Food and consumer-goods packers need a ceiling-hung, three-arm delta picking robot with a turning tool. It takes light pieces off a belt, sorts them and sets them into cases. The buyer runs the lines, keeps its own fitters and pays for every repair and every stopped hour. It will accept a premium price for a robot that stays in work and can be mended on site.

The robot works above open goods in dry, dusty halls. It is never washed down. Nothing may need regreasing over the belt, and the load must stay up if the power fails. Heavy loads may move more slowly than light ones.

The site provides an overhead frame, built to suit the robot and drilled for M12 bolts, 230 V three-phase, 24 V and dry air at 6 bar. Drives and controller may stand in a cabinet beside the line.

| Target | Value |
|---|---|
| Yearly volume | 120 robots |
| Work circle | 1200 mm diameter |
| Vertical travel over the whole circle | at least 100 mm |
| Greatest load, gripper included | 3 kg |
| Sustained rate with 0.1 kg | 250 picks a minute; each 25 mm up, 305 across, 25 down, and back |
| Tool rotation | one full turn each way |
| Half turn, round 3 kg load 150 mm across | within 0.3 s |
| Repeatability | 0.5 mm |
| Hanging mass | at most 100 kg |
| Clear space in plan, without gripper | circle of 1600 mm |
| Hall temperature | 5 to 40 °C |
| Noise at 1 m | at most 80 dB(A) |
| Replacing a drive or an arm joint | on site, hand tools, within 2 hours |

---

**What 250 picks a minute means**

A pick is two strokes, so each stroke has 60/500 = 0.12 s. With a smooth cycloidal motion over 305 mm, the tool peaks at 2 × 0.305/0.12 = 5.1 m/s and 2π × 0.305/0.12² = 133 m/s², almost 14 g. Moving mass therefore decides the layout, and all four motors stay on the fixed base. No motor cable flexes.

The second load case is 3 kg at 10 g on the rim of the circle. The third is a drive stalled at its peak against an end stop.

**Reaching the rim**

The shoulders stand at radius 214, the upper arms are 383 long and the rods 850. When the platform is 600 mm to one side of an arm, its rods lean asin(600/850) = 45° sideways. An 800 mm rod would need 48.6°, more than the 48° that the joints allow.

**A crank above each shoulder**

The simplest drive bolts the arm to a reducer at the shoulder. A 300 N side pull at the elbow then puts 300 × 0.384 = 115 N m of tilt into the reducer's output bearing. I give each arm its own shaft in two 6003 bearings, 90 mm apart between centres, which take that moment as 1.3 kN each. The reducer sits 147 mm higher and drives the arm through a 194 mm crank and a 145 mm coupler. Crank and arm levers stay within about 6% of each other, so the drive behaves almost as if direct. The price is a shoulder shaft, two coupler pins and six more bearings per arm.

Each arm has a 2 kW servo, 6.4 N m rated, on a 16:1 planetary reducer. That gives about 96 N m after losses, 230 N m peak (the reducer's limit) and 1800°/s. The stroke asks for about 5.1/0.384 = 13 rad/s, or 760°/s. I estimate 60 to 75 N m rms at the required rate, still to be tested.

The upper arm is an octagonal carbon tube, 50 across flats with a 1.5 mm wall. At peak torque the elbow carries about 590 N, and the tube at the coupler's lug sees 590 × 0.196 = 116 N m, about 40 MPa before the screw holes. An aluminium insert backs those holes.

Two torsion springs in each shoulder help to carry the linkage. A 3.5 mm wire in 8.5 coils of 50 gives 1.14 N m/rad. Wound between 45° and 170°, the pair lifts with 1.8 to 6.8 N m.

**Rod joints that need no grease**

Balls in sprung plastic cups are cheaper, but the cups wear and a jam can throw a rod off. I use Hooke joints. A cross shaft turns in two dry zirconia bearings, and each rod's fork turns on two dry hybrid bearings. In the 3 kg case a shaft bearing takes about 1.1 kN and a pin bearing 0.42 kN, against static ratings of about 1.6 and 0.8 kN that the supplier must confirm. The more heavily loaded coupler, shoulder and spindle bearings are sealed and greased for life.

**Turning the tool from the base**

A motor on the platform would be direct, but this 400 W servo and its reducer weigh 2.45 kg, most of the payload. They stand in the base instead and drive a telescopic shaft with a ring-type universal joint at each end. The plates stay parallel and the joints are in phase, so the tool turns evenly.

The half turn needs 219 rad/s² on 0.00844 kg m², or 1.85 N m; the axis gives 6 rated and 18 peak. At 48° of bend the peak adds 18 × tan 48° = 20 N m of bending, 118 MPa in the stub's 12 mm neck and about 240 at its roundings. The stub, rings and spindle are therefore tempered 42CrMo4.

The telescope also bounds the work zone. At the rim the joints' 48° sets the top, 600/tan 48° = 540 mm below the upper joint. The shaft, 10 mm short of its buffer at 896.5 mm, sets the bottom at √(896.5² − 600²) = 666 mm. I use 120 mm of that band. On the axis 330 mm is available, but it starts only 563 mm down, where the shaft is nearly closed. One level band common to the whole circle is therefore 666 − 563 = 103 mm high. The rails' 446 mm and the quill's 438 are chosen for it: with rails 10 mm longer and a quill 10 mm shorter the shaft would reach as far but close less, and leave 93 mm.

**Base, cooling and covers**

Three drive housings stand between a 25 mm lower and a 12 mm upper plate. The hub and shoulder branches hang below. Three steel pads, each with four M12 threads, meet the frame.

A fan can only blow dusty air at hall temperature, up to 40 °C. Three vortex tubes turn the site's dry air into a cold stream for each arm motor. Both streams of each tube pass a silencer, and the hot one leaves beyond the plates' edge.

**How the pieces are made**

At 120 robots a year most metal pieces are milled or turned from stock: 6061 for the base, 7075 for most moving links. This allows the crank's lattice and accurate bearing seats without casting tools. Carbon tubes are bought and cut to length. Each pod cover is needed 360 times a year, so I injection mould it in PC-ABS, with 3 mm walls, draft and a seam at the crank's level. Servos, reducers, bearings, vortex tubes and connectors are bought.

**Cables and hoses**

Three differently coded M23 sockets, an M12 socket and the air inlet sit on a panel under the upper plate's opening. Cables run inside the base to the pods. The fourth motor has its own M17 socket. The gripper's hose is the user's to clip along an arm.

**Assembly and repair**

Rods, arms and telescope are bonded in jigs. The hub and air parts go on the lower plate, then the complete drives, the upper plate and the covers. Arms, cranks, telescope, platform and rods follow.

Worn pin bearings are changed by taking out the rod's pins and fitting a complete rod. For a motor, the rear cover and one holder with its hood come off; the clamping screw is then reached through the housing's cable window, and four M8 screws free the motor.

**Check against the brief**

- Work circle: met, 1200 mm; at the rim the rods lean 45° of 48°, and the far arm hangs 82.5° down of 83.5°.
- Vertical travel: met, 103 mm as one level band common to the whole circle. Taken place by place it is 120 mm at the rim and more further in.
- 3 kg load: bearing ratings to be confirmed and tested.
- 250 picks a minute: to be tested.
- Rotation: met, 360° each way.
- Half turn in 0.3 s: met for torque; settling to be tested, since the extended shaft and load swing at about 26 Hz.
- Repeatability: to be tested. The reducer's 3 arcmin alone is 0.33 mm at the elbow. What the three make at the tool, up to the rim, must be worked out before release; over 0.5 mm, reducers with less play are needed.
- Mass: estimated at 80 to 86 kg, within the limit; to be weighed.
- Plan space: met, about 1400 mm with the platform at the rim.
- Regreasing: met, none; the life of the open, dry bearings in dust is to be tested.
- Power loss: met. The brakes hold 8 × 16 = 128 N m at each crank; 5 kg hung on one elbow asks 19.
- Hall temperature, noise and repair time: to be tested.
- Yearly volume: the processes are chosen for 120 robots; price not costed.
- Life: not shown. Fatigue of links, bonds and springs at 500 strokes a minute, and the lives of greased bearings and reducers, are still to be calculated.
- Open goods: not shown. Greases, coatings and dry bushes over the belt need proof that they are fit for food.

These weak spots stay open. With an arm jammed just above its lower stop, peak torque puts 230/0.0616 = 3.7 kN into the coupler, against 3.9 kN static for its bearing pair, and its pin sees about 260 MPa, around the yield of soft 303 stainless. A broken pin would let its arm fall, so the coupler pins are of tempered 42CrMo4, which yields at 750 MPa or more, with a coat of nickel against rust. A stall test with the arm blocked there, before the crank's rubber buffer takes the load, must show whether the bearings have to grow too; first the load on each of the pair has to be worked out, since an even split leaves only 5% in hand. The crank buffers bound one arm at a time; only the controller keeps all three within the telescope's stroke, with the telescope as last stop, so that guard must be proved as a safety function. The tool axis has about 0.35° of play, plus twist. The play alone is 0.46 mm at the edge of a 150 mm load; the buyer must say what angle it needs, and closer bushes would help. The vortex tubes use 3 × 220 = 660 l/min of air. The tool face is our own pattern. Both are still to be agreed with the buyer. At their upper stop the cranks rise 49 mm above the pads, so the frame, whether of beams, posts or a plate with openings, must keep clear of their path.

design.py (build123d, millimetres) builds the pieces and their assembly, and ends with product, the parts list, where each made piece names the folder of its shop programs. Its other words: bodies: what moves as one, the first standing still; joins: how the copies of a body hold; joints: a tree, each at 0 in the pose drawn; stops: copies that meet at the end of a range; loops: pins that close a linkage; couples: gears, screws, belts and cables; springs: their two ends; cables: drawn only; order: each copy with the way it comes from, and how far; show: about six seconds of the product at work; stands: false if it is held, hung or bolted down; mounted: what a wall, door or bench holds; yearly: how many are made in a year; spec: the ratings, loads, sizes and flows of such a product; drives: what moves each axis; tools: tool points with their payload; unit: two parts of one bought reducer or screw; tolerances: datums, sizes and fits that matter, by piece. Part 1 of 4:

FILE: design.py
"""Four-axis delta picking robot, 1200 mm work circle, with crank-driven upper arms and Hooke joints."""
import functools
import math

from build123d import *


# Each arm has a frame of its own: x outward, y along its pod, z up from the plane of the shoulders.
AZIMUTHS = (300, 180, 60)
THIRDS = (0, 120, 240)

# Linkage
SHOULDER_X = 214
CRANK_X, CRANK_Z = 210, 147
CRANK_L, COUPLER_L = 194, 145
ARM_L, ELBOW_DROP, ARM_TILT = 383, 25.5, 6.4
LUG_X, LUG_Z = 187, 40.5
ROD_L, PIN_Y, PLATFORM_R = 850, 52, 62.5
ARM_RANGE = (41.5, -83.5)  # above the level, where the crank meets its buffers; the work zone is 330 high on the axis, 220 at 900 across and 120 at 1200
STOP_AT, STOP_D, STOP_H, STOP_STUD = (155, 14), 20, 10, 10  # the buffer on the lower plate that the crank's horn meets, right up
HORN_REACH, HORN_TIP, HORN_BLEND = 66, 10, 9
ROOT_PAD = (30, 36, 6)  # the rubber on the arm's root that the crank's throat meets, right down

# Base
LOWER_Z, LOWER_T, UPPER_Z, UPPER_T = 80, 25, 226, 12
DECK, ROOF = LOWER_Z + LOWER_T, UPPER_Z + UPPER_T
PLATE_EDGE, PLATE_END, PLATE_SPUR = 138, 146, 24
OPENING_D = 140
POST_AT, POST_L, POST_THREAD = (78.5, 35), 30, 13
HOLDER_Y, HOLDER_W, HOLDER_WAIST, HOLDER_LIP, HOLDER_BEVEL = 160, 70, 40, 5, 12
HOLDER_SCREWS = [(17, 130.5), (-17, 130.5)]
HOLDER_PLAY, HOLDER_LEAD, HOLDER_PAD = 0.5, 1, 19
HOLDER_SHIM = (8, 4.1, HOLDER_PLAY)  # outside, inside, thickness: it fills the play under the upper lip
MUFFLER_W, MUFFLER_Y, MUFFLER_Z, MUFFLER_WALL = 150, (88, 132), (109, 209), 2.5
MUFFLER_SCREWS = [(0, 147), (0, 171)]
VORTEX_Y, VORTEX_Z, VORTEX_INLET, VORTEX_L = 110, 190, 45, 100
SILENCER_D, SILENCER_L, COLD_X = 20, 37, 123  # one on the hot end, one where the cold air leaves the housing
EXHAUST_D, EXHAUST_RISE, RISER_REACH, NOZZLE_REACH = 12, 15, 12, 30  # two elbows lead the hot air over the muffler and past the plates' edge, beside the holder
PANEL_T, PANEL_R, PANEL_BORE, SOCKET_R = 5, 82, 83, 55  # plugs of 28 stand up through the opening above, with a finger's room between them
PANEL_TOP = UPPER_Z - POST_L
ARM_SOCKETS, IO_SOCKET, AIR_SOCKET = (330, 225, 120), 277.5, 172.5  # azimuths
SOCKET_CODES = {"A": 0, "B": 80, "C": 120}  # where the keyway of each arm's socket stands
AIR_X, AIR_Y, AIR_LEVELS, MANIFOLD = -6, 72, (11, 29), (44, 30, 40)
AIR_SCREWS = [(12, -14.5), (-12, -14.5)]
EARTH_AT = (-30, 72)  # the earth screw, in the third arm's frame
G18, G14 = (9.73, 0.907), (13.16, 1.337)  # pipe threads G1/8 and G1/4: diameter, pitch

# Pods: rows of y, half width, half height, half of the flat top, half of the flat side, crown of the corners
POD_X, POD_Z, WALL, DRAFT, SIDE_LEAN, FRONT_LEAN = 203, 155, 3, 1.5, 2, 6
POD_FRONT, POD_SEAM, POD_END, SEAM_GAP = 26, 182, 434, 0.6
NOSE_ROWS = [(POD_FRONT, 107, 92, 49, 40, 8), (70, 115, 102, 52, 43, 9), (POD_SEAM, 115, 102, 52, 43, 9)]
TAIL_ROWS = [NOSE_ROWS[-1], (POD_END, 92, 80, 42, 36, 8)]
SCOOP_Y, SCOOP_R, SCOOP_AT, SCOOP_SCREW_AT, SCOOP_ANGLE, SCOOP_DRAFT = 196, 29, 135, 112, 41.5, 1.1
VENT_PITCH, VENT_W, VENT_FROM, VENT_TO = 18, 5, 248, 372
INSERT_HOLE, BOSS_CORING = (5, 8.5), (3.5, 4.6, 5.6)  # for an M4 heat-set insert; the hole that lightens its boss, and its place
CLAMP_HOLES = [(x, y) for x in (-15, 15) for y in (189, 211)]
INNER_COVER_SCREWS = [(POD_X - 66, y) for y in (51, 124)]
OUTER_COVER_SCREWS = [(POD_X + 66, y) for y in (51, 124)]
BOTTOM_COVER_SCREW = (133, 92)
PAD_Y, PAD_Z, PAD_SIZE, PAD_SCREW_Y, PAD_THREADS = 100, 244, (55, 96, 22), 32, (30, 27)
HOUSING_X, HOUSING_Y, HOUSING_WALL, HOUSING_R, HOUSING_ROOM = 100, 42, 16, 82, 150
CABLE_WINDOW = (128, 170)
FOOT_SCREWS, FOOT_DOWELS, HEAD_SCREWS = [(125, 66), (125, 122)], [(109, 52), (109, 128)], [(133, 71), (133, 104)]
BOARD_Z, BOARD_SIZE, BOARD_T, BOARD_LIFT = 220, (108, 40), 1.6, 9
BOARD_SCREWS = [(-49, -4), (49, -4), (10.5, 15)]
SIGNAL_PLUG, ENCODER_PLUG, MOTOR_PLUG = (31, 14), (6, -13), (31, -13)  # middles of the sockets on the pod board
CELL_HOLDER, CELL_RIVETS = (-24.5, 10), [(-23.2, 6), (23.2, -6)]
OUTPUT_Y, WRIST_OUTPUT_Z, WRIST_TURN = 21, 28, -135  # faces of the reducers' output flanges

# Servos with the usual 100 and 60 flanges, and flange reducers whose output threads are ordered to suit crank and stub
ARM_SERVO = dict(side=100, plate=12, pilot=95, circle=115, screw=8, shaft=19, out=55, rotor=52, stator=140, brake=42, encoder=32)
WRIST_SERVO = dict(side=60, plate=7, pilot=50, circle=70, screw=4, shaft=14, out=30, rotor=30, stator=68, brake=26, encoder=20)
ARM_REDUCER = dict(out=80, out_circle=58, out_screw=8, out_turns=range(0, 360, 45), proud=4, nose=118, seat=37, flange=146, thick=8, circle=134, screw=5,
                   turns=[22.5 + 45 * k for k in range(8)], body=110, adapter=91, long=125, hub=40, clamp=5, access=-90, ratio=16, servo=ARM_SERVO)
WRIST_REDUCER = dict(out=28, out_circle=20, out_screw=3, out_turns=(60, 120, 240, 300), dowel=(4, 8), proud=3, nose=47, seat=19, flange=74, thick=4, circle=67, screw=3,
                     turns=(0, 90, 180, 270), body=56, adapter=68, long=96, hub=30, clamp=4, access=0, ratio=5, servo=WRIST_SERVO)

# Hub and shoulders
HUB_Z, HUB_R, HUB_FACE_R, HUB_CONE, HUB_FLAT, HUB_SPIGOT, HUB_ROOM = 25, 67, 50, 55, 52, 96, 84
HUB_SCREW_R, HUB_SCREW_Z = 58, 60
BRANCH_W, BRANCH_TOP, BRANCH_SLOPE, BRANCH_BEVEL, BRANCH_HEEL = 84, 140, 40, 9, 52
BRANCH_SCREWS = [(72, 21, 55), (72, -21, 55), (130, 21, 15), (130, -21, 15)]  # x, y, seat
BRANCH_DOWELS, DOWEL_DEPTH = [(61, 0), (131, 0)], 12
CHEEK_R, CHEEK_Y, CHEEK_GAP, FORK_FLOOR, GAUGE_X = 41, 48, 55, 174, 160
BEARING_Y, SHOULDER_SHIM = 50, (24, 17.1, 1)  # outer faces of the shoulder bearings; the shims that centre the arm
CAP_L, CAP_TIP_R, CAP_BORE, CAP_FLOOR, CAP_SCREW_R, CAP_SEAT = 47, 33, 58, 3.5, 37, 13.5
CAP_TURNS = [22.5 + 45 * k for k in range(8)]
SHAFT_D, SHAFT_TIP_D, SHAFT_END, SHAFT_THREAD, SHAFT_SLOT, NUT_H = 17, 15, 90.5, (47, 60), 86.3, 8.7
WIRE, COIL_R, COIL_PITCH, COILS, LEG_R, LEG_L, TANG_R, TANG_L, COIL_Y = 3.5, 25, 3.8, 8.5, 6, 10, 10, 18, 56
SPRING_WOUND = 80  # degrees; 45 with the arm right up and 170 right down, so the pair always lifts, with 1.8 to 6.8 N m
TANG_BEND = 90 + math.degrees(math.asin(TANG_R / (COIL_R - TANG_R)))
ARBOR_D, ARBOR_Y, ARBOR_ROOM = 43, (52, 86), 30  # the coil winds down on it, and never to less than 45

# Crank, coupler and upper arm
CRANK_T, CRANK_HUB_R, CRANK_NOSE_R, CRANK_BORE, CRANK_RIM, CRANK_RIB, CRANK_BEVEL, CRANK_SEAT = 24, 47, 16, 29, 6, 4.5, 1.5, 9
CRANK_THROAT, CRANK_CHIN, CRANK_BOSS = (150, -17), (CRANK_L - 8, -22), 87
CRANK_RIBS = [((38, -12), (94, 30)), ((38, 6), (94, -36)), ((74, 27), (142, -24)), ((74, -33), (142, 20))]
COUPLER_W, COUPLER_WAIST, COUPLER_GAP, COUPLER_EYE, COUPLER_BACK, COUPLER_FORK = 47, 38, 26.1, 14.5, (2, 25), 37
LINK_PIN = dict(d=10, head=13.44, screw=6, thread=12, sunk=True)  # its head and its screw's centre it in the coupler's countersinks
LINK_PIN_L, COUPLER_LEAD = COUPLER_W - 4, 1.5  # the fork goes over the washers with 0.1 of play, and the pin's screw draws it tight on them and the inner rings
LINK_SUNK, LINK_WASHER = 1.5, (25.5, 15, 0.4, 1)  # the bearings lie so deep in their seats; the washer on each: its rim, its bosses, and their heights inside and outside
TUBE_AF, TUBE_WALL, TUBE_CORNER, TUBE_FROM, TUBE_TO, BOND = 50, 1.5, 7, 12.5, 345, 0.1
ROOT_R, ROOT_W, ROOT_SPIGOT, ROOT_BORE, SPIGOT_LEAD = 28, 54, 52, 40, 0.5
ELBOW_SPIGOT, ELBOW_BORES = 30, [(43, 0, 55), (32, 4, 79)]  # diameter, rise over the tube's axis, depth
LUG_L, LUG_BASE, LUG_R, LUG_SCREW_X, INSERT_L = 62, 6, 16, 24.5, 64
GLUE_PORTS = [(56, turn) for turn in (45, 135, 180, 225, 315)] + [(x, turn) for x in (LUG_X - 22, LUG_X + 18) for turn in (135, 225)] + [(332, turn) for turn in (45, 180, 315)]

# Hooke joints and rods
BARREL_R, BARREL_L, WINDOW, ELBOW_WINDOW = 14, 70, (40, 12), 55
CROSS_D, JOURNAL_D, CROSS_L, CROSS_THREAD = 13, 12, 120, 7.5
KNUCKLE_D, KNUCKLE_NECK, KNUCKLE_END, KNUCKLE_FLATS = 21, 16.5, 63.5, 16.75  # it slips between the inner rings with 0.05 of play, which the pin's screw takes out of the bearings
FORK_EYE, FORK_W, FORK_GAP, FORK_THROAT, FORK_NECK, FORK_L, SOCKET_W, SOCKET_FLOOR = 10, 27.2, 17.6, 17, 30, 58, 20, 32
FORK_SCOOP, FORK_DIMPLE = [(-SOCKET_W / 2, 33), (0, 22), (0, 13)], (2, 1.5, (5, 13))  # the dimple: diameter, depth, place
ROD_W, ROD_CORNER, ROD_WALL = 14, 4.5, 1
HOOKE_PIN = dict(d=6, head=8, screw=3, thread=5)
HEAD_T, PIN_PLAY, PIN_DRAW = 1.5, 0.02, 0.2  # a Hooke pin is so much shorter than what its screw clamps
CROSS_SHIM, CROSS_RELIEF = (15.5, 12.1, 0.5), 0.25  # the shim is picked in steps of 0.05 to set the two bearings back to back without end play
# Flanged bearing: bore, outside, width, flange, its thickness, overhang of the inner ring
F606 = (6, 17, 6, 19, 1.2, 0.4)
# Plain and angular contact ball bearings: bore, outside, width, outside of the inner ring, bore of the housing's shoulder
B6000, B6003, B6902, B7901 = (10, 26, 8, 15.1, 23), (17, 35, 10, 22.8, 31), (15, 28, 7, 19.2, 25.5), (12, 24, 6, 15.8, 21.5)

# Fourth axis
UPPER_JOINT_Z, LOWER_JOINT_RISE, JOINT_TURN = -17, 47, 60
RING_AF, RING_H, RING_WALL, RING_CORNER, RING_HOLE = 43, 14, 4, 5, 7.5  # the wall at the yoke's pins, and at the holes; the joints are free to 49 degrees
RING_PIN = dict(d=6, head=12, screw=3, thread=5)  # the thread takes a puller
BUSH_T, THRUST_PLAY = 1, 0.1  # flanged plain bushes on the ring's pins
# Flanged bushes: bore once pressed in, outside, length, flange, its thickness
RING_BUSH, YOKE_BUSH, RAIL_BUSH, QUILL_BUSH = (6.02, 8, 4, 12, BUSH_T), (8.02, 10, 5.5, 15, BUSH_T), (14.04, 16, 12, 22, 1), (22.06, 25, 21.5, 28, 1.5)
TEE_L, TEE_W, NECK_D, NECK_FILLET = 27.8, 11, 12, 1.5
YOKE_OUT, YOKE_EYE, YOKE_KNEE, YOKE_ROOF, YOKE_W = 30, 8.5, (12, 14), 22.5, 20  # the knee inside and outside
YOKE_PIN_D, YOKE_PIN_L, YOKE_PRESS, PIN_GROOVE, LOCK_L = 8, 13, 0.03, (3.1, 0.5), 5  # an M3 set screw in the yoke's eye locks the pin by its groove
DIMPLE_D, DIMPLE_Z, DIMPLE_DEPTH = 2.5, 9.5, 2
COLLAR_AF, COLLAR_Z, COLLAR_FLOOR, COLLAR_SCREW_Z, COLLAR_BEVEL = 30.6, (25, 46.5), 27.5, 41, (4, 6)
COLLAR_PIN = dict(head=9, screw=3, thread=8)
HEAD_Z, HEAD_SOCKET, HEAD_NECK = (31, 49), 15, 17
RAIL_R, RAIL_D, RAIL_L, LOBE_R, QUILL_D, QUILL_L, CARBON_WALL = 23, 14, 446, 11, 22, 438, 2
# With the lay-ups named under the pieces the shaft has 220 to 650 N m/rad: 0.5 to 1.5 degrees at the rated torque
SLIDER_H, GUIDE_H, GUIDE_COLLAR, GUIDE_BLEND, GUIDE_SOCKET, GUIDE_FLOOR = 18, 16, 11, 5, 11, 2.5
BUFFER_T, BUFFER_PLAY = 10, 1  # slider and guide end below in rubber of their own outline
PLUG_L, PLUG_THREAD, SLIDER_PIN_TURN = 18, 11, 60
BOSS_R, BOSS_Z, BOSS_CONE, WEB_T = 20, (-15, 16), 4, 12
FLANGE_Z, FLANGE_T, FLANGE_D, FLANGE_HUB, FLANGE_STEP, FACE_D, FACE_Z = 45, 12, 56, 25, 25, 40, 40
FLANGE_CIRCLE, FLANGE_SCREWS, FLANGE_RECESS, RECESS_DEPTH = 48, range(0, 360, 60), 20, 8
FLANGE_DOWEL = (4, 90)  # diameter and place of the H7 hole that clocks the tool
SLINGER_R, SLINGER_GAP, SLINGER_RIM, SLINGER_TOP = 16, 0.5, 0.5, (8, 19)  # the cone on the spindle, over the upper bearing
SPINDLE_END, SPINDLE_THREAD, END_WASHER = 31.5, 14, (19.5, 6.4, 3)
KEY_W, KEY_L, KEY_SEAT, KEY_ROOM = 5, 16, 3, 2.3  # DIN 6885 A, and its ways in shaft and hub

PRESS, SEAT, LEAD = 0.02, 0.01, 0.3  # holes of dowels and of small bearings are so much under size; their lead-in
PITCH = {3: 0.5, 4: 0.7, 5: 0.8, 6: 1, 8: 1.25, 12: 1.75}
CLEAR = {3: 3.4, 4: 4.5, 5: 5.5, 6: 6.6, 8: 9}
SPOT = {3: 6.2, 4: 8, 5: 10, 6: 11, 8: 14.5}
UP, DOWN = (Align.CENTER, Align.CENTER, Align.MIN), (Align.CENTER, Align.CENTER, Align.MAX)
X, Y, Z = Vector(1, 0, 0), Vector(0, 1, 0), Vector(0, 0, 1)
FLIP = Rot(180, 0, 0)


def polar(r, turn):
    return r * math.cos(math.radians(turn)), r * math.sin(math.radians(turn))


def round_base(points):
    """The points of one arm's frame, for all three arms."""
    return [tuple(Vector(p).rotate(Axis.Z, turn))[:2] for turn in THIRDS for p in points]


def tangent(point, centre, r, side):
    """Where a line from the point touches a circle; side 1 is anticlockwise from the point."""
    dx, dy = point[0] - centre[0], point[1] - centre[1]
    x, y = polar(r, math.degrees(math.atan2(dy, dx) + side * math.acos(r / math.hypot(dx, dy))))
    return centre[0] + x, centre[1] + y


def mouth(point, outward):
    """A place on a face, its z out of the metal."""
    return Plane(point, z_dir=outward).location


def level(points, z, outward=Z):
    return [mouth((x, y, z), outward) for x, y in points]


def out(places, ways, z):
    """From each place, so far out along each of the ways."""
    return [place * way * Pos(0, 0, z) for place in places for way in ways]


def drilled(places, d, depth):
    with Locations(*places):
        Cylinder(d / 2, depth, align=DOWN, mode=Mode.SUBTRACT)


def tapped(places, d, depth, pitch=None):
    """A blind thread, with three pitches of core hole under it."""
    pitch = pitch or PITCH[d]
    drilled(places, d, depth)
    drilled(places, round(d - pitch + 0.01, 1), depth + 3 * pitch)


def counterbored(places, d, sink, depth):
    drilled(places, SPOT[d], sink)
    drilled(places, CLEAR[d], depth)


def lead_in(places, d, size=0.5):
    with Locations(*places):
        Cone(d / 2, d / 2 + size, size, align=DOWN, mode=Mode.SUBTRACT)


def socketed(places, d, depth):
    drilled(places, d, depth)
    lead_in(places, d, LEAD)


def bored(places, d, length):
    """A through hole with a lead-in at both ends."""
    socketed(places, d, length)
    lead_in(out(places, [FLIP], length), d, LEAD)


def bearing_seats(face, length, bearing, sunk=0):
    """A seat in each face for a ball bearing, with a shoulder between the two."""
    _, outside, width, _, shoulder = bearing
    socketed([face, face * FLIP * Pos(0, 0, length)], outside - SEAT, width + sunk)
    drilled([face], shoulder, length)


def outline(points, radii=None):
    """A face through the points; radii: the rounding of some corners, by their number."""
    with BuildSketch(mode=Mode.PRIVATE) as sketch:
        area = sum(a[0] * b[1] - a[1] * b[0] for a, b in zip(points, [*points[1:], points[0]]))
        Polygon(*(points if area > 0 else points[::-1]), align=None)
        for k, r in (radii or {}).items():
            fillet(sketch.vertices().sort_by_distance((*points[k], 0))[0], r)
    return sketch.sketch


def turned(profile, radii=None):
    """Revolves (radius, z) points about z."""
    revolve(Plane.XZ * outline(profile, radii), Axis.Z)


def slab(face, z0, z1, mode=Mode.ADD):
    extrude(Plane.XY.offset(z0) * face, z1 - z0, dir=Z, mode=mode)


def across(face, y0, y1, mode=Mode.ADD):
    """Extrudes a face drawn in x and z from y0 to y1."""
    extrude(Plane.XZ.offset(-y0) * face, y1 - y0, dir=Y, mode=mode)


def along(face, x0, x1, mode=Mode.ADD):
    """Extrudes a face drawn in y and z from x0 to x1."""
    extrude(Plane.YZ.offset(x0) * face, x1 - x0, dir=X, mode=mode)


def disc(d, at=(0, 0)):
    return Pos(*at) * Face(Wire.make_circle(d / 2))


def oblong(x0, x1, y0, y1, r=0):
    return outline([(x0, y0), (x1, y0), (x1, y1), (x0, y1)], dict.fromkeys(range(4), r) if r else None)


def regular(sides, af, r=0):
    """A polygon with a flat toward +x."""
    return outline([polar(af / 2 / math.cos(math.pi / sides), (k + 0.5) * 360 / sides) for k in range(sides)], dict.fromkeys(range(sides), r) if r else None)


def mirrored(half):
    return [*half, *((-a, b) for a, b in reversed(half))]


def spacer(outside, inside, length):
    with BuildPart() as ring:
        slab(disc(outside) - disc(inside), 0, length)
    return ring.part


def crank_tilt(arm_tilt):
    """Solves the four-bar linkage; both angles are above the level."""
    diagonal = Vector(LUG_X, 0, LUG_Z).rotate(Axis.Y, -arm_tilt) + Vector(SHOULDER_X - CRANK_X, 0, -CRANK_Z)
    return math.degrees(math.atan2(diagonal.Z, diagonal.X) + math.acos((CRANK_L**2 + diagonal.length**2 - COUPLER_L**2) / (2 * CRANK_L * diagonal.length)))


UPPER = Pos(SHOULDER_X, 0, 0) * Rot(0, -ARM_TILT, 0)
ELBOW, LUG = (UPPER * Pos(ARM_L, 0, -ELBOW_DROP)).position, (UPPER * Pos(LUG_X, 0, LUG_Z)).position
CRANK_TILT = crank_tilt(ARM_TILT)
CRANK = Pos(CRANK_X, 0, CRANK_Z) * Rot(0, -CRANK_TILT, 0)
CRANK_PIN = (CRANK * Pos(CRANK_L, 0, 0)).position
COUPLER = Pos((CRANK_PIN + LUG) / 2) * Rot(0, math.degrees(math.atan2(CRANK_PIN.X - LUG.X, CRANK_PIN.Z - LUG.Z)), 0)
ROD_LEAN = math.degrees(math.asin((ELBOW.X - PLATFORM_R) / ROD_L))
PLATFORM_Z = ELBOW.Z - ROD_L * math.cos(math.radians(ROD_LEAN))
HEIGHT = FLANGE_Z - PLATFORM_Z
CRANK_RANGE = [round(CRANK_TILT - crank_tilt(tilt), 2) for tilt in ARM_RANGE]
LOWER_JOINT_Z = PLATFORM_Z + LOWER_JOINT_RISE
RAIL_TOP = UPPER_JOINT_Z - HEAD_Z[1] + HEAD_SOCKET
GUIDE_TOP = RAIL_TOP - RAIL_L + GUIDE_SOCKET
QUILL_TOP = LOWER_JOINT_Z + COLLAR_FLOOR + QUILL_L
TELESCOPE_RANGE = [round(v, 1) for v in (LOWER_JOINT_Z + COLLAR_Z[1] - GUIDE_TOP + GUIDE_H + GUIDE_COLLAR + BUFFER_T, QUILL_TOP - SLIDER_H - BUFFER_T - GUIDE_TOP)]


# ---------------------------------------------------------------- base
def plate_outline(grow=0):
    spur = (PLATE_EDGE + grow + (PLATE_SPUR + grow) / 2) / math.cos(math.radians(30))
    corners = round_base([(spur, PLATE_SPUR + grow), (PLATE_END + grow, PLATE_SPUR + grow), (PLATE_END + grow, PLATE_EDGE + grow)])
    return outline(corners, {k: (1.5, 8.5, 3)[k % 3] for k in range(9)})


def dowel_slot(hole, slot, d=6, run=1):
    """It points at the hole or pilot that it is paired with."""
    return Pos(*slot) * Rot(0, 0, math.degrees(math.atan2(slot[1] - hole[1], slot[0] - hole[0]))) * Face(Wire([Edge.make_line((-run, 0), (run, 0))]).offset_2d(d / 2 + 0.005))


def make_lower_plate():
    with BuildPart() as plate:
        slab(plate_outline(), 0, LOWER_T)
        drilled(level([(0, 0)], LOWER_T), HUB_SPIGOT, LOWER_T)
        lead_in(level([(0, 0)], 0, -Z), HUB_SPIGOT)
        counterbored(level(round_base(FOOT_SCREWS), 0, -Z), 8, 9, LOWER_T)
        for (hole, slot), z, outward in ((FOOT_DOWELS, LOWER_T, Z), (BRANCH_DOWELS, 0, -Z)):  # a hole and a slot for each pair of dowels
            drilled(level(round_base([hole]), z, outward), 6, DOWEL_DEPTH)
            for turn in THIRDS:
                slab(Rot(0, 0, turn) * dowel_slot(hole, slot), z - DOWEL_DEPTH, z + DOWEL_DEPTH, Mode.SUBTRACT)
        drilled(level(round_base([s[:2] for s in BRANCH_SCREWS]), LOWER_T), 8, LOWER_T)
        tapped(level(round_base([polar(HUB_SCREW_R, 60)]), 0, -Z), 6, 17)
        tapped(level(round_base([*HOLDER_SCREWS, BOTTOM_COVER_SCREW]), 0, -Z), 4, 10)
        tapped(level(round_base([(AIR_X + x, AIR_Y + y) for x, y in AIR_SCREWS])[2:], LOWER_T), 4, 14)  # valve and manifold
        tapped(level([EARTH_AT], LOWER_T), 4, 14)
        tapped(level(round_base([STOP_AT]), LOWER_T), 6, STOP_STUD + 2)
    return plate.part


def make_upper_plate():
    with BuildPart() as plate:
        slab(plate_outline(), 0, UPPER_T)
        drilled(level([(0, 0)], UPPER_T), OPENING_D, UPPER_T)
        lead_in(level([(0, 0)], UPPER_T), OPENING_D, 1)
        counterbored(level(round_base(HEAD_SCREWS), UPPER_T), 8, 6, UPPER_T)
        counterbored(level(round_base([POST_AT]), UPPER_T), 5, 6, UPPER_T)
        drilled(level(round_base(HOLDER_SCREWS + INNER_COVER_SCREWS), UPPER_T), 4, UPPER_T)
    return plate.part


def on_drive(points, y, outward):
    """Places across a pod, measured from the crank's axis."""
    return [mouth((CRANK_X + x, y, CRANK_Z + z), outward) for x, z in points]


BOARD_BOSSES = [(-x, BOARD_Z - CRANK_Z + z) for x, z in BOARD_SCREWS]
COLD_PORT = mouth((COLD_X, PLATE_EDGE, VORTEX_Z), Y)


def make_drive_housing():
    step, boss, seat = PLATE_END + 1, PAD_SIZE[0] / 2, HOUSING_Y + HOUSING_WALL
    with BuildPart() as housing:
        with BuildSketch(Plane.XZ.offset(-HOUSING_Y)) as side:
            add(outline([(HOUSING_X, DECK), (step, DECK), (step, CRANK_Z), (CRANK_X + HOUSING_R, CRANK_Z), (CRANK_X + HOUSING_R, 200), (279, UPPER_Z), (POD_X + boss + 16, UPPER_Z),
                         (POD_X + boss, PAD_Z), (POD_X - boss, PAD_Z), (POD_X - boss - 16, UPPER_Z), (HOUSING_X, UPPER_Z)], {6: 12, 9: 12}))
            add(disc(2 * HOUSING_R, (CRANK_X, CRANK_Z)) & outline([(step + 22, 0), (400, 0), (400, CRANK_Z), (step, CRANK_Z), (step, DECK), (step + 11, DECK), (step + 22, DECK - 11)], {5: 12, 6: 12}))
        extrude(amount=HOUSING_Y - PLATE_EDGE)
        across(oblong(POD_X - 14, POD_X + 14, UPPER_Z - 4, PAD_Z, 4), PLATE_EDGE, PLATE_EDGE + 5)  # wall for the pad's rear screw
        for x, z in BOARD_BOSSES:
            across(disc(8, (CRANK_X + x, CRANK_Z + z)), PLATE_EDGE, PLATE_EDGE + BOARD_LIFT)
        drilled(on_drive([(0, 0)], PLATE_EDGE, Y), HOUSING_ROOM, PLATE_EDGE - seat)
        across(oblong(HOUSING_X - 1, CRANK_X, *CABLE_WINDOW), seat, PLATE_EDGE, Mode.SUBTRACT)  # cables to the motor
        drilled(on_drive([(0, 0)], seat, Y), ARM_REDUCER["nose"], HOUSING_WALL)
        lead_in(on_drive([(0, 0)], seat, Y), ARM_REDUCER["nose"])
        drilled(on_drive([polar(ARM_REDUCER["circle"] / 2, t) for t in ARM_REDUCER["turns"]], seat, Y), 5, HOUSING_WALL)
        tapped(on_drive(BOARD_BOSSES, PLATE_EDGE + BOARD_LIFT, Y), 3, 8)
        drilled(level(FOOT_SCREWS, DECK, -Z), 8, CABLE_WINDOW[0] - DECK)
        drilled(level(FOOT_DOWELS, DECK, -Z), 6 - PRESS, DOWEL_DEPTH)
        tapped(level(HEAD_SCREWS, UPPER_Z), 8, 21)
        tapped(level(OUTER_COVER_SCREWS, UPPER_Z), 4, 10)
        tapped(level([(POD_X, PAD_Y + y) for y in (-PAD_SCREW_Y, PAD_SCREW_Y)], PAD_Z), 8, 14.5)
        port = mouth((HOUSING_X, VORTEX_Y, VORTEX_Z), -X)
        drilled([port], G14[0], 12)  # G1/4 for the vortex tube's cold end
        drilled([port], 11.8, 28)
        drilled([COLD_PORT], G18[0], 8)  # G1/8 for the silencer that blows along the motor
        drilled([COLD_PORT], 8.8, PLATE_EDGE - VORTEX_Y)
    return housing.part


def make_mounting_pad():
    w, l, h = PAD_SIZE
    with BuildPart() as pad:
        slab(oblong(-w / 2, w / 2, -l / 2, l / 2, 5), 0, h)
        chamfer(pad.faces().sort_by(Axis.Z)[-1].edges(), 1)
        counterbored(level([(0, -PAD_SCREW_Y), (0, PAD_SCREW_Y)], h), 8, 9, h)
        threads = level([(x * PAD_THREADS[0] / 2, y * PAD_THREADS[1] / 2) for x in (-1, 1) for y in (-1, 1)], h)
        drilled(threads, 12, h)  # M12 for the ceiling frame
        lead_in(threads, 12, 1.5)
    return pad.part


def flared(places, d, length, mode=Mode.SUBTRACT, draft=DRAFT):
    """A round boss or recess of a moulding, which widens from its place on."""
    with Locations(*places):
        Cone(d / 2, d / 2 + length * math.tan(math.radians(draft)), length, align=UP, mode=mode)


def pod_body(rows, wall=0):
    """Lofts the pod's section, flat on four sides and round between them; the sides lean in from the crank's level, for draft."""
    wires = []
    for y, a, b, top, side, crown in rows:
        p, q = Vector(a - wall - SIDE_LEAN, 0, side - 0.3 * wall), Vector(top - 0.3 * wall, 0, b - wall)
        m = (p + q) / 2 + (q - p).normalized().cross(-Y) * crown
        arcs = [[Vector(POD_X + sx * v.X, y, POD_Z + sz * v.Z) for v in (p, m, q)][:: sx * sz] for sx, sz in ((1, 1), (-1, 1), (-1, -1), (1, -1))]
        creases = [[], [Vector(POD_X - a + wall, y, CRANK_Z)], [], [Vector(POD_X + a - wall, y, CRANK_Z)]]
        wires.append(Wire([e for k, arc in enumerate(arcs) for flat in [[arc[2], *creases[k], arcs[(k + 1) % 4][0]]]
                           for e in (Edge.make_three_point_arc(*arc), *map(Edge.make_line, flat, flat[1:]))]))
    return Solid.make_loft(wires, ruled=True)


def pod_corners(r):
    x, z = polar(r, SCOOP_ANGLE)
    return [(POD_X + sx * x, POD_Z + sz * z) for sz in (1, -1) for sx in (1, -1)]


def rearward(points, y):
    return [mouth((x, y, z), Y) for x, z in points]


COVER_SEATS = {1: level(INNER_COVER_SCREWS, ROOF) + level(OUTER_COVER_SCREWS, UPPER_Z), -1: level([BOTTOM_COVER_SCREW], LOWER_Z, -Z)}


def insert_places(side):
    return rearward(pod_corners(SCOOP_SCREW_AT)[1 - side:3 - side], POD_SEAM)


def slide_pins(side):
    """The holes in a nose cover's rear edge: (place, diameter)."""
    d, inward, rise = BOSS_CORING
    return [pin for place in insert_places(side) for pin in ((place, INSERT_HOLE[0]), (Pos(math.copysign(inward, POD_X - place.position.X), 0, side * rise) * place, d))]


def nose_half(side, wall=0):
    """The solid round the drive housing, above (1) or below (-1) the crank's axis."""
    front, rear, rim = POD_FRONT + wall + 0.2, POD_SEAM - SEAM_GAP, CRANK_Z + side * SEAM_GAP / 2
    with BuildPart() as half:
        add(pod_body(NOSE_ROWS, wall))
        along(outline([(front, rim), (front + FRONT_LEAN, rim + side * 115), (rear, rim + side * 115), (rear, rim)]), 0, 400, Mode.INTERSECT)
    return half.part


@functools.cache
def nose_skin(side):
    """A half's outside, with all that the mould's cavity forms."""
    with BuildPart() as skin:
        add(nose_half(side))
        flared(out(insert_places(side), [Pos()], -1), 8.5, 1, Mode.ADD)  # the motor cover bears on these
        flared([seat * Pos(0, 0, WALL) for seat in COVER_SEATS[side]], SPOT[4] + 0.5, 40)
        drilled([seat * Pos(0, 0, WALL) for seat in COVER_SEATS[side]], CLEAR[4], WALL)
        if side < 0:
            relief = [(100, 0), (BRANCH_TOP + 56, 0), (BRANCH_TOP + 1, LOWER_Z + 1), (100, LOWER_Z + 1)]  # for the shoulder branch
            extrude(Plane((0, BRANCH_W / 2 + 7, 0), x_dir=X, z_dir=(0, -1, -0.07)) * outline(relief), 40, dir=-Y, mode=Mode.SUBTRACT)
    return skin.part


def nose_cover(side):
    """The seam between the halves lets them go over the plates."""
    pad = [v / 2 + 0.6 for v in PAD_SIZE]
    with BuildPart() as room:
        add(nose_half(side, WALL))
        flared(COVER_SEATS[side], SPOT[4] + 4.5, 40)
        for x, _, z in (place.position for place in insert_places(side)):  # bosses of the heat-set inserts, carried on to the wall
            boss = disc(9, (x, z)) + outline([(x - 4.49, z), (x + 4.49, z), (x + 5.5, z + side * 20), (x - 5.5, z + side * 20)])
            extrude(Plane((0, POD_SEAM - 11, z), x_dir=X, z_dir=(0, -1, -0.04 * side)) * Pos(0, -z) * boss, 14, dir=Y, mode=Mode.SUBTRACT)
    with BuildPart() as cover:
        add(nose_skin(side))
        add(room.part, mode=Mode.SUBTRACT)
        loft([Plane.XY.offset(CRANK_Z) * plate_outline(2.6), Plane.XY.offset(ROOF if side > 0 else LOWER_Z) * plate_outline(0.6)], ruled=True, mode=Mode.SUBTRACT)
        drilled(on_drive([(0, 0)], POD_FRONT, -Y), ARM_REDUCER["nose"] + 3, WALL + FRONT_LEAN)
        if side > 0:
            extrude(Plane.XY.offset(PAD_Z + 14) * oblong(POD_X - pad[0], POD_X + pad[0], PAD_Y - pad[1], PAD_Y + pad[1], 5), 14, dir=-Z, taper=-DRAFT, mode=Mode.SUBTRACT)
        for place, d in slide_pins(side):
            drilled([place], d, INSERT_HOLE[1])
    return cover.part


def make_top_cover():
    return nose_cover(1)


def make_bottom_cover():
    return nose_cover(-1)


def tail_body(wall):
    with BuildPart() as body:
        add(pod_body([TAIL_ROWS[0], (POD_END - wall, *TAIL_ROWS[1][1:])], wall))
        fillet(body.faces().sort_by(Axis.Y)[-1].edges(), 7 - wall)
        flared(rearward(pod_corners(SCOOP_AT), SCOOP_Y - wall), 2 * (SCOOP_R + wall), POD_END - POD_SEAM, draft=SCOOP_DRAFT)
    return body.part


@functools.cache
def tail_skin():
    with BuildPart() as skin:
        add(tail_body(0))
        flared(rearward(pod_corners(SCOOP_SCREW_AT), POD_SEAM), CLEAR[4] - 0.2, SCOOP_Y - POD_SEAM + 1, draft=SCOOP_DRAFT)
    return skin.part


def vents():
    """The slots and the four holes in the motor cover's top, as they stand in the mould's slide."""
    middle = (VENT_FROM + VENT_TO) / 2
    with BuildPart(mode=Mode.PRIVATE) as blades:
        with BuildSketch(Plane.XY.offset(POD_Z + 78)):
            for k in range(-2, 3):
                for y0, y1 in [(VENT_FROM, VENT_TO)] if abs(k) == 2 else [(VENT_FROM, middle - 3), (middle + 3, VENT_TO)]:
                    with Locations((POD_X + k * VENT_PITCH, (y0 + y1) / 2)):
                        SlotOverall(y1 - y0, VENT_W, rotation=90)
            with Locations(*[(POD_X + x, y) for x, y in CLAMP_HOLES]):
                Circle(2)
        extrude(amount=26, taper=-DRAFT)
    return blades.part


def make_motor_cover():
    with BuildPart() as room:
        add(tail_body(WALL))
        flared(rearward(pod_corners(SCOOP_SCREW_AT), POD_SEAM), 9, SCOOP_Y - POD_SEAM)
    with BuildPart() as cover:
        add(tail_skin())
        add(room.part, mode=Mode.SUBTRACT)
        add(vents(), mode=Mode.SUBTRACT)
    return cover.part


HOLDER_Z, HOLDER_BACK = (LOWER_Z - HOLDER_LIP, ROOF + HOLDER_PLAY + HOLDER_LIP), 121


def make_holder():
    (low, high), w, waist = HOLDER_Z, HOLDER_W / 2, HOLDER_WAIST / 2
    middle, lip = (low + high) / 2, high - HOLDER_LIP
    with BuildPart() as holder:
        slab(outline(mirrored([(w - 7, HOLDER_BACK), (w, 128), (w, HOLDER_Y - HOLDER_BEVEL), (w - HOLDER_BEVEL, HOLDER_Y)])), low, high)
        side = [(HOLDER_Y, high - HOLDER_BEVEL), (HOLDER_Y - HOLDER_BEVEL, high), (HOLDER_BACK, high), (HOLDER_BACK, lip + HOLDER_LEAD), (HOLDER_BACK + HOLDER_LEAD, lip),
                (PLATE_EDGE, lip), (PLATE_EDGE, middle + HOLDER_PAD), (MUFFLER_Y[1], middle + HOLDER_PAD)]
        along(outline(side + [(y, 2 * middle - z) for y, z in reversed(side)]), -w, w, Mode.INTERSECT)
        for s in (1, -1):
            across(outline([(s * w, middle - 39), (s * waist, middle - 24), (s * waist, middle + 24), (s * w, middle + 39)], {1: 6.5, 2: 6.5}), 120, HOLDER_Y, Mode.SUBTRACT)
        slab(Rot(0, 0, 120) * oblong(0, 200, -BRANCH_W / 2 - 0.5, 0), low, LOWER_Z, Mode.SUBTRACT)  # clears the next branch
        counterbored(level(HOLDER_SCREWS, high) + level(HOLDER_SCREWS, low, -Z), 4, HOLDER_LIP - 2.5, HOLDER_LIP)
        tapped([mouth((x, MUFFLER_Y[1], z), -Y) for x, z in MUFFLER_SCREWS], 4, 9)
    return holder.part


def muffler_body(wall):
    (back, front), (low, high), sections = MUFFLER_Y, MUFFLER_Z, []
    for y, inset in ((back, wall), (front - 7 - 0.4 * wall, wall + 2), (front - wall, 8 + 0.4 * wall)):
        w, c, z0, z1 = MUFFLER_W / 2 - inset, 13 - 0.6 * inset, low + inset, high - inset
        sections.append(Plane.XZ.offset(-y) * outline(mirrored([(w - c, z0), (w, z0 + c), (w, z1 - c), (w - c, z1)])))
    with BuildPart() as body:
        loft(sections, ruled=True)
    return body.part


def make_vortex_muffler():
    """The hood over the vortex tube and its silencer; it has a notch for the tube in its end, and one for the exhaust in its top."""
    w, (back, front), top, half = MUFFLER_W / 2, MUFFLER_Y, MUFFLER_Z[1], 9
    notch = outline([(back, -half - 1), (VORTEX_Y + half, -half), (VORTEX_Y + half, half), (back, half + 1)], {1: half - 0.5, 2: half - 0.5})
    with BuildPart() as muffler:
        add(muffler_body(0))
        add(muffler_body(MUFFLER_WALL), mode=Mode.SUBTRACT)
        along(Pos(0, VORTEX_Z) * notch, w - 14, w, Mode.SUBTRACT)
        slab(Pos(HOUSING_X - VORTEX_L - SILENCER_L - EXHAUST_RISE, 0) * Rot(0, 0, 90) * notch, top - 8, top, Mode.SUBTRACT)
        drilled(rearward(MUFFLER_SCREWS, front), CLEAR[4], MUFFLER_WALL)
    return muffler.part


PANEL_POSTS = [tuple(Vector(POST_AT).rotate(Axis.Z, turn))[:2] for turn in AZIMUTHS]


def make_socket_panel():
    with BuildPart() as panel:
        with BuildSketch() as face:
            Circle(PANEL_R)
            with Locations(*PANEL_POSTS):
                Circle(8)
            fillet([v for v in face.vertices() if abs(math.hypot(v.X, v.Y) - PANEL_R) < 0.01], 7)
            Circle(PANEL_BORE / 2, mode=Mode.SUBTRACT)
        extrude(amount=-PANEL_T)
        drilled(level(PANEL_POSTS, 0), CLEAR[5], PANEL_T)
        drilled(level([polar(SOCKET_R, t) for t in ARM_SOCKETS], 0), 20, PANEL_T)  # M20 x 1.5
        drilled(level([polar(SOCKET_R, t) for t in (IO_SOCKET, AIR_SOCKET)], 0), 16, PANEL_T)  # M16 x 1.5
    return panel.part


def make_air_manifold():
    l, w, h = MANIFOLD
    with BuildPart() as manifold:
        slab(oblong(-l / 2, l / 2, 10 - w, 10), 0, h)
        for z in AIR_LEVELS:
            drilled([mouth((l / 2, 0, z), X)], 8.8, l)
            drilled([mouth((s * l / 2, 0, z), X * s) for s in (1, -1)], G18[0], 9)
        drilled([mouth((0, 0, h), Z)], 8.8, h - AIR_LEVELS[0])
        drilled([mouth((0, 0, h), Z)], G18[0], 8)
        drilled(level(AIR_SCREWS, h), CLEAR[4], h)
    return manifold.part


def make_pod_board():
    with BuildPart() as board:
        slab(oblong(-BOARD_SIZE[0] / 2, BOARD_SIZE[0] / 2, -BOARD_SIZE[1] / 2, BOARD_SIZE[1] / 2), 0, BOARD_T)
        drilled(level(BOARD_SCREWS, BOARD_T), 3.2, BOARD_T)
        drilled([Pos(*CELL_HOLDER) * place for place in level(CELL_RIVETS, BOARD_T)], 2.6, BOARD_T)
    return board.part


# ---------------------------------------------------------------- hub and shoulders
HUB_SEAT = WRIST_OUTPUT_Z + WRIST_REDUCER["seat"]
HUB_OUTSIDE = [(HUB_SPIGOT / 2 - 0.515, LOWER_Z + 4), (HUB_SPIGOT / 2 - 0.015, LOWER_Z + 3.5), (HUB_SPIGOT / 2 - 0.015, LOWER_Z), (HUB_R, LOWER_Z), (HUB_R, HUB_CONE), (HUB_FACE_R, HUB_Z)]
HUB_BORE = [(HUB_ROOM / 2, LOWER_Z + 4), (HUB_ROOM / 2, HUB_SEAT), (WRIST_REDUCER["nose"] / 2 + 0.5, HUB_SEAT), (WRIST_REDUCER["nose"] / 2, HUB_SEAT - 0.5), (WRIST_REDUCER["nose"] / 2, HUB_Z)]


def make_hub():
    with BuildPart() as hub:
        turned(HUB_OUTSIDE + HUB_BORE[::-1])
        slab(outline([polar(2 * HUB_FLAT - 1, 60 + t) for t in THIRDS]), HUB_Z, LOWER_Z + 4, Mode.INTERSECT)  # flats for the branches
        counterbored(level(round_base([polar(HUB_SCREW_R, 60)]), HUB_Z, -Z), 6, HUB_SCREW_Z - HUB_Z, LOWER_Z - HUB_Z)
        screws = level([polar(WRIST_REDUCER["circle"] / 2, WRIST_TURN - AZIMUTHS[2] + t) for t in WRIST_REDUCER["turns"]], HUB_Z, -Z)
        drilled(screws, 3, HUB_SEAT - HUB_Z)
        drilled(screws, CLEAR[3], 12.5)  # lets the tap in from below
    return hub.part


def slope_x(z):
    """The branch's underside."""
    return HUB_FLAT + (BRANCH_HEEL - z) / math.tan(math.radians(BRANCH_SLOPE))


BRANCH_UNDER = Plane((HUB_FLAT, 0, BRANCH_HEEL), x_dir=Y, z_dir=(-Z).rotate(Axis.Y, BRANCH_SLOPE))
SPRING_HOLE = (COIL_R, LEG_R)


def make_shoulder_branch():
    centre, knee, w = (SHOULDER_X, 0), (BRANCH_TOP + 16, 56), BRANCH_W / 2
    with BuildPart() as branch:
        across(outline([(HUB_FLAT, LOWER_Z), (BRANCH_TOP, LOWER_Z), knee, tangent(knee, centre, CHEEK_R, -1), (SHOULDER_X, -CHEEK_R), (slope_x(-CHEEK_R), -CHEEK_R),
                        (HUB_FLAT, BRANCH_HEEL)], {2: 12}), -w, w)
        for s in (1, -1):
            bevel = outline([(s * (w + 1), 1), (s * (w - BRANCH_BEVEL - 1), 1), (s * (w + 1), -BRANCH_BEVEL - 1)])
            extrude(BRANCH_UNDER * Plane.XZ * bevel, 160, both=True, mode=Mode.SUBTRACT)
        across(disc(2 * CHEEK_R, centre), -CHEEK_Y, CHEEK_Y)
        across(disc(CAP_BORE - 0.1, centre), -BEARING_Y, BEARING_Y)  # pilots for the caps
        heel = BRANCH_HEEL - (GAUGE_X - 12 - HUB_FLAT) * math.tan(math.radians(BRANCH_SLOPE))
        across(outline([(slope_x(0), 0), (GAUGE_X - 12, heel), (GAUGE_X - 12, -46), (FORK_FLOOR + 1, -46), (FORK_FLOOR + 1, 0)], {1: 10.5}), -11, 11)
        slab(oblong(FORK_FLOOR, 300, -CHEEK_GAP / 2, CHEEK_GAP / 2, 10.5), -50, LOWER_Z, Mode.SUBTRACT)
        slab(oblong(84, 118, -33, 33, 10.5), 40, LOWER_Z, Mode.SUBTRACT)
        for s in (1, -1):
            face = [mouth((SHOULDER_X, s * BEARING_Y, 0), Y * s)]
            drilled(face, B6003[1] - PRESS, B6003[2])
            drilled(face, B6003[4], BEARING_Y - CHEEK_GAP / 2)
            lead_in(face, B6003[1] - PRESS)
            drilled([mouth((SHOULDER_X + SPRING_HOLE[0], s * BEARING_Y, SPRING_HOLE[1]), Y * s)], WIRE + 0.2, LEG_L + 1)
            tapped([mouth((SHOULDER_X + x, s * CHEEK_Y, z), Y * s) for x, z in (polar(CAP_SCREW_R, t) for t in CAP_TURNS)], 3, 9.5)
        for x, y, seat in BRANCH_SCREWS:
            drilled([mouth((x, y, seat), -Z)], CLEAR[8], LOWER_Z - seat)
            drilled([mouth((x, y, seat), Z)], 15, 100)
        drilled(level(BRANCH_DOWELS, LOWER_Z), 6 - PRESS, DOWEL_DEPTH)
        tapped(level([(GAUGE_X, 0)], -46, -Z), 6, 12)  # takes the zeroing gauge
    return branch.part


SHAFT_HALF = [(SHAFT_TIP_D / 2 - 0.5, SHAFT_END), (SHAFT_TIP_D / 2, SHAFT_END - 0.5), (SHAFT_TIP_D / 2, SHAFT_THREAD[1] + 1), (SHAFT_D / 2 - 0.01, SHAFT_THREAD[1])]
SLOT_TURN = TANG_BEND - 90 + ARM_TILT


def make_shoulder_shaft():
    with BuildPart() as shaft:
        turned([(0, SHAFT_END), *SHAFT_HALF, *((r, -z) for r, z in reversed(SHAFT_HALF)), (0, -SHAFT_END)])
        slot = Rot(0, 0, SLOT_TURN) * oblong(-10, 10, -WIRE / 2 - 0.1, WIRE / 2 + 0.1)
        slab(slot, SHAFT_SLOT, SHAFT_END, Mode.SUBTRACT)
        slab(slot, -SHAFT_END, -SHAFT_SLOT, Mode.SUBTRACT)
        drilled([mouth((0, 10, 0), Y)], 6, 20)
    return shaft.part


SHOULDER_SPACER = (22.5, SHAFT_D + 0.1, BEARING_Y - B6003[2] - ROOT_W / 2 - SHOULDER_SHIM[2])  # outside, inside, length
ARBOR_L, ARBOR_SEAT = ARBOR_Y[1] - ARBOR_Y[0], SHAFT_THREAD[1] + 1 - ARBOR_Y[0]
ARBOR_OUTSIDE = [(ARBOR_D / 2 - 1, ARBOR_L), (ARBOR_D / 2, ARBOR_L - 1), (ARBOR_D / 2, 0)]
ARBOR_INSIDE = [(ARBOR_ROOM / 2, 0), (ARBOR_ROOM / 2, ARBOR_SEAT), (SHAFT_TIP_D / 2 + 0.55, ARBOR_SEAT), (SHAFT_TIP_D / 2 + 0.05, ARBOR_SEAT + 0.5), (SHAFT_TIP_D / 2 + 0.05, ARBOR_L)]

def make_shoulder_spacer():  # the nuts clamp inner rings, spacers, shims and the arm's root as one stack
    return spacer(*SHOULDER_SPACER)


def make_spring_arbor():  # it covers the nut, and the spring's tang keeps it on the shaft
    with BuildPart() as arbor:
        turned(ARBOR_OUTSIDE + ARBOR_INSIDE)
    return arbor.part


CAP_OUTSIDE = [(CAP_TIP_R - 1.5, CAP_L), (CAP_TIP_R, CAP_L - 1.5), (CHEEK_R, 7), (CHEEK_R, 0)]
CAP_INSIDE = [(CAP_BORE / 2 + 0.5, 0), (CAP_BORE / 2, 0.5), (CAP_BORE / 2, CAP_L - CAP_FLOOR)]


def make_spring_cap():
    with BuildPart() as cap:
        turned([(0, CAP_L), *CAP_OUTSIDE, *CAP_INSIDE, (0, CAP_L - CAP_FLOOR)])
        counterbored(level([polar(CAP_SCREW_R, t) for t in CAP_TURNS], CAP_L), 3, CAP_L - CAP_SEAT, CAP_L)
    return cap.part


def spring_wire():
    """A leg along the axis for the branch, the coil, and a tang across the axis for the shaft."""
    root, top = Vector(COIL_R, -LEG_R, -LEG_R), Vector(TANG_R - COIL_R, 0, COIL_PITCH * COILS)
    bend = [top + Vector(*polar(TANG_R, 180 + TANG_BEND * f)) for f in (0, 0.5, 1)]
    return [Wire([Edge.make_line(root - Z * LEG_L, root), Edge.make_tangent_arc(root, Z, (COIL_R, 0, 0))]), Wire([Edge.make_helix(COIL_PITCH, COIL_PITCH * COILS, COIL_R)]),
            Wire([Edge.make_three_point_arc(*bend), Edge.make_line(bend[2], bend[2] + Vector(*polar(TANG_L, TANG_BEND - 90)))])]


@functools.cache
def make_right_torsion_spring():
    with BuildPart() as spring:
        for path, heading, coiled in zip(spring_wire(), (Z, Y, -Y), (False, True, False)):
            sweep(Plane(path @ 0, z_dir=heading) * disc(WIRE), path, is_frenet=coiled)
    return spring.part


def make_left_torsion_spring():
    with BuildPart() as spring:
        mirror(make_right_torsion_spring(), Plane.XZ)
    return spring.part


# ---------------------------------------------------------------- crank, coupler and upper arm
def crank_outline():
    nose, lean = (CRANK_L, 0), math.degrees(math.acos((CRANK_HUB_R - CRANK_NOSE_R) / CRANK_L))
    throat, chin = CRANK_THROAT, CRANK_CHIN
    top = polar(CRANK_NOSE_R, lean)
    with BuildSketch(mode=Mode.PRIVATE) as side:
        add(outline([polar(CRANK_HUB_R, lean), (CRANK_L + top[0], top[1]), tangent(chin, nose, CRANK_NOSE_R, 1), chin, throat, tangent(throat, (0, 0), CRANK_HUB_R, -1)], {3: 12, 4: 50}))
        Circle(CRANK_HUB_R)
        with Locations(nose):
            Circle(CRANK_NOSE_R)
    return side.sketch


def crank_boss():
    """The boss behind the hub, with its horn, whose underside lies flat on the buffer when the arm is right up."""
    under = DECK + STOP_H - CRANK_Z
    tip = (-HORN_REACH - 2, under + HORN_TIP)
    with BuildSketch(mode=Mode.PRIVATE) as boss:
        add(outline([(0, under), (-HORN_REACH, under), tip, tangent(tip, (0, 0), CRANK_BOSS / 2 - 0.5, -1), (0, 0)], {1: 1.5, 2: 6}))
        Circle(CRANK_BOSS / 2)
        fillet(boss.vertices().sort_by_distance((-CRANK_BOSS / 3, under, 0))[0], HORN_BLEND)
    return Rot(0, 0, -crank_tilt(ARM_RANGE[0])) * boss.sketch


def make_crank():
    t, r = CRANK_T / 2, ARM_REDUCER
    with BuildSketch() as bays:
        offset(crank_outline(), -CRANK_RIM)
        Circle(CRANK_HUB_R - 3, mode=Mode.SUBTRACT)
        add(oblong(CRANK_L - 28, CRANK_L + 20, -30, 30) + oblong(-50, 25, -50, 50), mode=Mode.SUBTRACT)
        for a, b in CRANK_RIBS:
            SlotArc(Edge.make_line(a, b), CRANK_RIB, mode=Mode.SUBTRACT)
    with BuildPart() as crank:
        across(crank_outline(), -t, t)
        chamfer(crank.faces().sort_by(Axis.Y)[0].edges(), CRANK_BEVEL)
        for bay in bays.faces():
            if bay.area > 120:
                across(Face(bay.outer_wire().offset_2d(-3.2).offset_2d(3.2)), -t, t, Mode.SUBTRACT)
        across(crank_boss(), t, OUTPUT_Y + 3)
        drilled([mouth((0, OUTPUT_Y + 3, 0), Y)], r["out"], 3)  # pilot on the reducer's flange
        lead_in([mouth((0, OUTPUT_Y + 3, 0), Y)], r["out"])
        drilled([mouth((0, -t, 0), -Y)], CRANK_BORE, 40)
        counterbored([mouth((x, -t, z), -Y) for x, z in (polar(r["out_circle"] / 2, a) for a in r["out_turns"])], 8, CRANK_SEAT, 40)
        bearing_seats(mouth((CRANK_L, t, 0), Y), CRANK_T, B6000, LINK_SUNK)
    return crank.part


def make_coupler():
    half, (inner, outer), w = COUPLER_L / 2, COUPLER_BACK, COUPLER_W / 2
    eye, neck, shoulder = (0, half), (inner, half - 30), (outer, half - 1)
    end = [neck, tangent(neck, eye, COUPLER_EYE, -1), tangent(shoulder, eye, COUPLER_EYE, 1), shoulder]
    step, ramp = half - 42, [(COUPLER_LEAD - COUPLER_EYE, COUPLER_GAP / 2), (-COUPLER_EYE, COUPLER_GAP / 2 + COUPLER_LEAD)]
    with BuildPart() as coupler:
        across(outline(end + [(x, -z) for x, z in reversed(end)], {0: 10, 3: 12, 4: 12, 7: 10}), -w, w)
        for s in (1, -1):
            across(disc(2 * COUPLER_EYE, (0, s * half)), -w, w)
            along(outline([(s * 30, step + 11), (s * COUPLER_WAIST / 2, step), (s * COUPLER_WAIST / 2, -step), (s * 30, -step - 11)], {1: 6.5, 2: 6.5}), -20, outer, Mode.SUBTRACT)
            along(oblong(-COUPLER_GAP / 2, COUPLER_GAP / 2, s * (half - COUPLER_FORK), s * (half + 30), 8), -20, outer, Mode.SUBTRACT)
            eyes = [mouth((0, y * w, s * half), Y * y) for y in (1, -1)]
            drilled(eyes[:1], LINK_PIN["d"], COUPLER_W)
            lead_in(eyes, LINK_PIN["d"], (LINK_PIN["head"] - LINK_PIN["d"]) / 2)
            drilled([mouth((13.5, y * w, s * (step + 5)), Y * y) for y in (1, -1)], 6, 6)
        along(oblong(-7, 7, -27, 27, 6.5), -20, outer, Mode.SUBTRACT)
        slab(outline(ramp + [(x, -y) for x, y in reversed(ramp)]), -COUPLER_L, COUPLER_L, Mode.SUBTRACT)  # lead-in of the cheeks
    return coupler.part


def pin_profile(size, length, play=PIN_PLAY):
    """From the tip; the head bears on z = 0, or in a countersink under it."""
    r, head = (size["d"] - play) / 2, size["head"] / 2
    return [(r - 0.4, -length), (r, 0.4 - length), (r, r - head if size.get("sunk") else 0), (head, 0), (head, HEAD_T)]


def hollow_pin(size, length):
    with BuildPart() as pin:
        turned([(0, -length), *pin_profile(size, length), (0, HEAD_T)])
        tapped([mouth((0, 0, -length), -Z)], size["screw"], size["thread"] + 1.5)
    return pin.part


def make_coupler_pin():
    return hollow_pin(LINK_PIN, LINK_PIN_L)


LINK_SEAT = B6000[2] + LINK_SUNK
COUPLER_SPACER = (B6000[4] - 0.4, LINK_PIN["d"] + 0.1, CRANK_T - 2 * LINK_SEAT)
WASHER_OUTSIDE = [(LINK_WASHER[1] / 2 - LEAD, LINK_SUNK + LINK_WASHER[3]), (LINK_WASHER[1] / 2, LINK_SUNK + LINK_WASHER[3] - LEAD), (LINK_WASHER[1] / 2, LINK_SUNK),
                  (LINK_WASHER[0] / 2, LINK_SUNK), (LINK_WASHER[0] / 2, LINK_WASHER[2]), (LINK_WASHER[1] / 2, LINK_WASHER[2]), (LINK_WASHER[1] / 2, 0)]


def make_coupler_spacer():  # the bore between the bearings centres its rim for the pin; its bosses, like the washers', bear on the inner rings only
    outside, inside, length = COUPLER_SPACER
    _, boss, step, _ = LINK_WASHER
    with BuildPart() as ring:
        slab(disc(boss), 0, length)
        slab(disc(outside), step, length - step)
        bored(level([(0, 0)], length), inside, length)
    return ring.part


def make_coupler_washer():  # its rim lies in the mouth of the seat, which keeps it in place while the fork goes over it
    bore, top = COUPLER_SPACER[1] / 2, WASHER_OUTSIDE[0][1]
    with BuildPart() as washer:
        turned([(bore, top - LEAD), (bore + LEAD, top), *WASHER_OUTSIDE, (bore, 0)])
    return washer.part


def tube_section(inset=0):
    return regular(8, TUBE_AF - 2 * inset, TUBE_CORNER - inset)


def root_pad_seat():
    """The flat on the arm's root, parallel to the crank's underside when the arm is right down."""
    crank = (Pos(SHOULDER_X, 0, 0) * Rot(0, -ARM_RANGE[1], 0)).inverse() * Pos(CRANK_X, 0, CRANK_Z) * Rot(0, -crank_tilt(ARM_RANGE[1]), 0)
    throat, hub = ((crank * Pos(x, 0, z)).position for x, z in (CRANK_THROAT, tangent(CRANK_THROAT, (0, 0), CRANK_HUB_R, -1)))
    run = (throat - hub).normalized()
    outward = run.cross(Y)
    return Plane(outward * (throat.dot(outward) - ROOT_PAD[2]), x_dir=run, z_dir=outward).location


def make_root_buffer():
    l, w, t = ROOT_PAD
    with BuildPart() as rubber:
        slab(oblong(-l / 2, l / 2, -w / 2, w / 2, 3), 0, t)
    return rubber.part


def make_arm_root():
    with BuildPart() as root:
        across(disc(2 * ROOT_R) & oblong(-ROOT_R - 1, TUBE_FROM, -ROOT_R - 1, ROOT_R + 1), -ROOT_W / 2, ROOT_W / 2)
        along(tube_section(TUBE_WALL + BOND), TUBE_FROM, TUBE_FROM + ROOT_SPIGOT)
        chamfer(root.faces().sort_by(Axis.X)[-1].edges(), SPIGOT_LEAD)
        extrude(root_pad_seat() * oblong(-ROOT_R + 6, ROOT_R - 6, -ROOT_W, ROOT_W), ROOT_R, dir=Plane(root_pad_seat()).z_dir, mode=Mode.SUBTRACT)
        drilled([mouth((TUBE_FROM + ROOT_SPIGOT, 0, 0), X)], ROOT_BORE, ROOT_SPIGOT - 4)
        drilled([mouth((0, ROOT_W / 2, 0), Y)], SHAFT_D, ROOT_W)
        lead_in([mouth((0, s * ROOT_W / 2, 0), Y * s) for s in (1, -1)], SHAFT_D)
        drilled([mouth((0, 0, ROOT_R), Z)], 6, 2 * ROOT_R)  # spring pin
    return root.part


def make_arm_insert():  # takes the lug's screws
    inset = TUBE_WALL + BOND
    with BuildPart() as insert:
        along(tube_section(inset), -INSERT_L / 2, INSERT_L / 2)
        chamfer(insert.faces().filter_by(Axis.X).edges(), SPIGOT_LEAD)
        along(outline(mirrored([(8.5, -20.5), (20.5, -8.5), (20.5, 11)]), dict.fromkeys(range(6), 6.5)), -INSERT_L / 2, INSERT_L / 2, Mode.SUBTRACT)
        drilled(level([(s * LUG_SCREW_X, 0) for s in (1, -1)], TUBE_AF / 2), 5, 15)
    return insert.part


def make_arm_lug():
    foot = TUBE_AF / 2 - LUG_Z
    with BuildPart() as lug:
        across(outline(mirrored([(LUG_L / 2, foot), (LUG_L / 2, foot + LUG_BASE), (LUG_R, foot + LUG_BASE), (LUG_R, 0)]), {2: 3.5, 5: 3.5}), -CRANK_T / 2, CRANK_T / 2)
        across(disc(2 * LUG_R) & oblong(-LUG_L, LUG_L, 0, LUG_L), -CRANK_T / 2, CRANK_T / 2)
        bearing_seats(mouth((0, CRANK_T / 2, 0), Y), CRANK_T, B6000, LINK_SUNK)
        drilled(level([(s * LUG_SCREW_X, 0) for s in (1, -1)], foot + LUG_BASE), CLEAR[5], LUG_BASE)
    return lug.part


def window(place):
    """The slot in a barrel, through which its cross shaft shows; it opens along the place's z."""
    extrude(place * Pos(0, 0, 4) * oblong(-WINDOW[1] / 2, WINDOW[1] / 2, -WINDOW[0] / 2, WINDOW[0] / 2, 5.5), BARREL_R, dir=Plane(place).z_dir, mode=Mode.SUBTRACT)
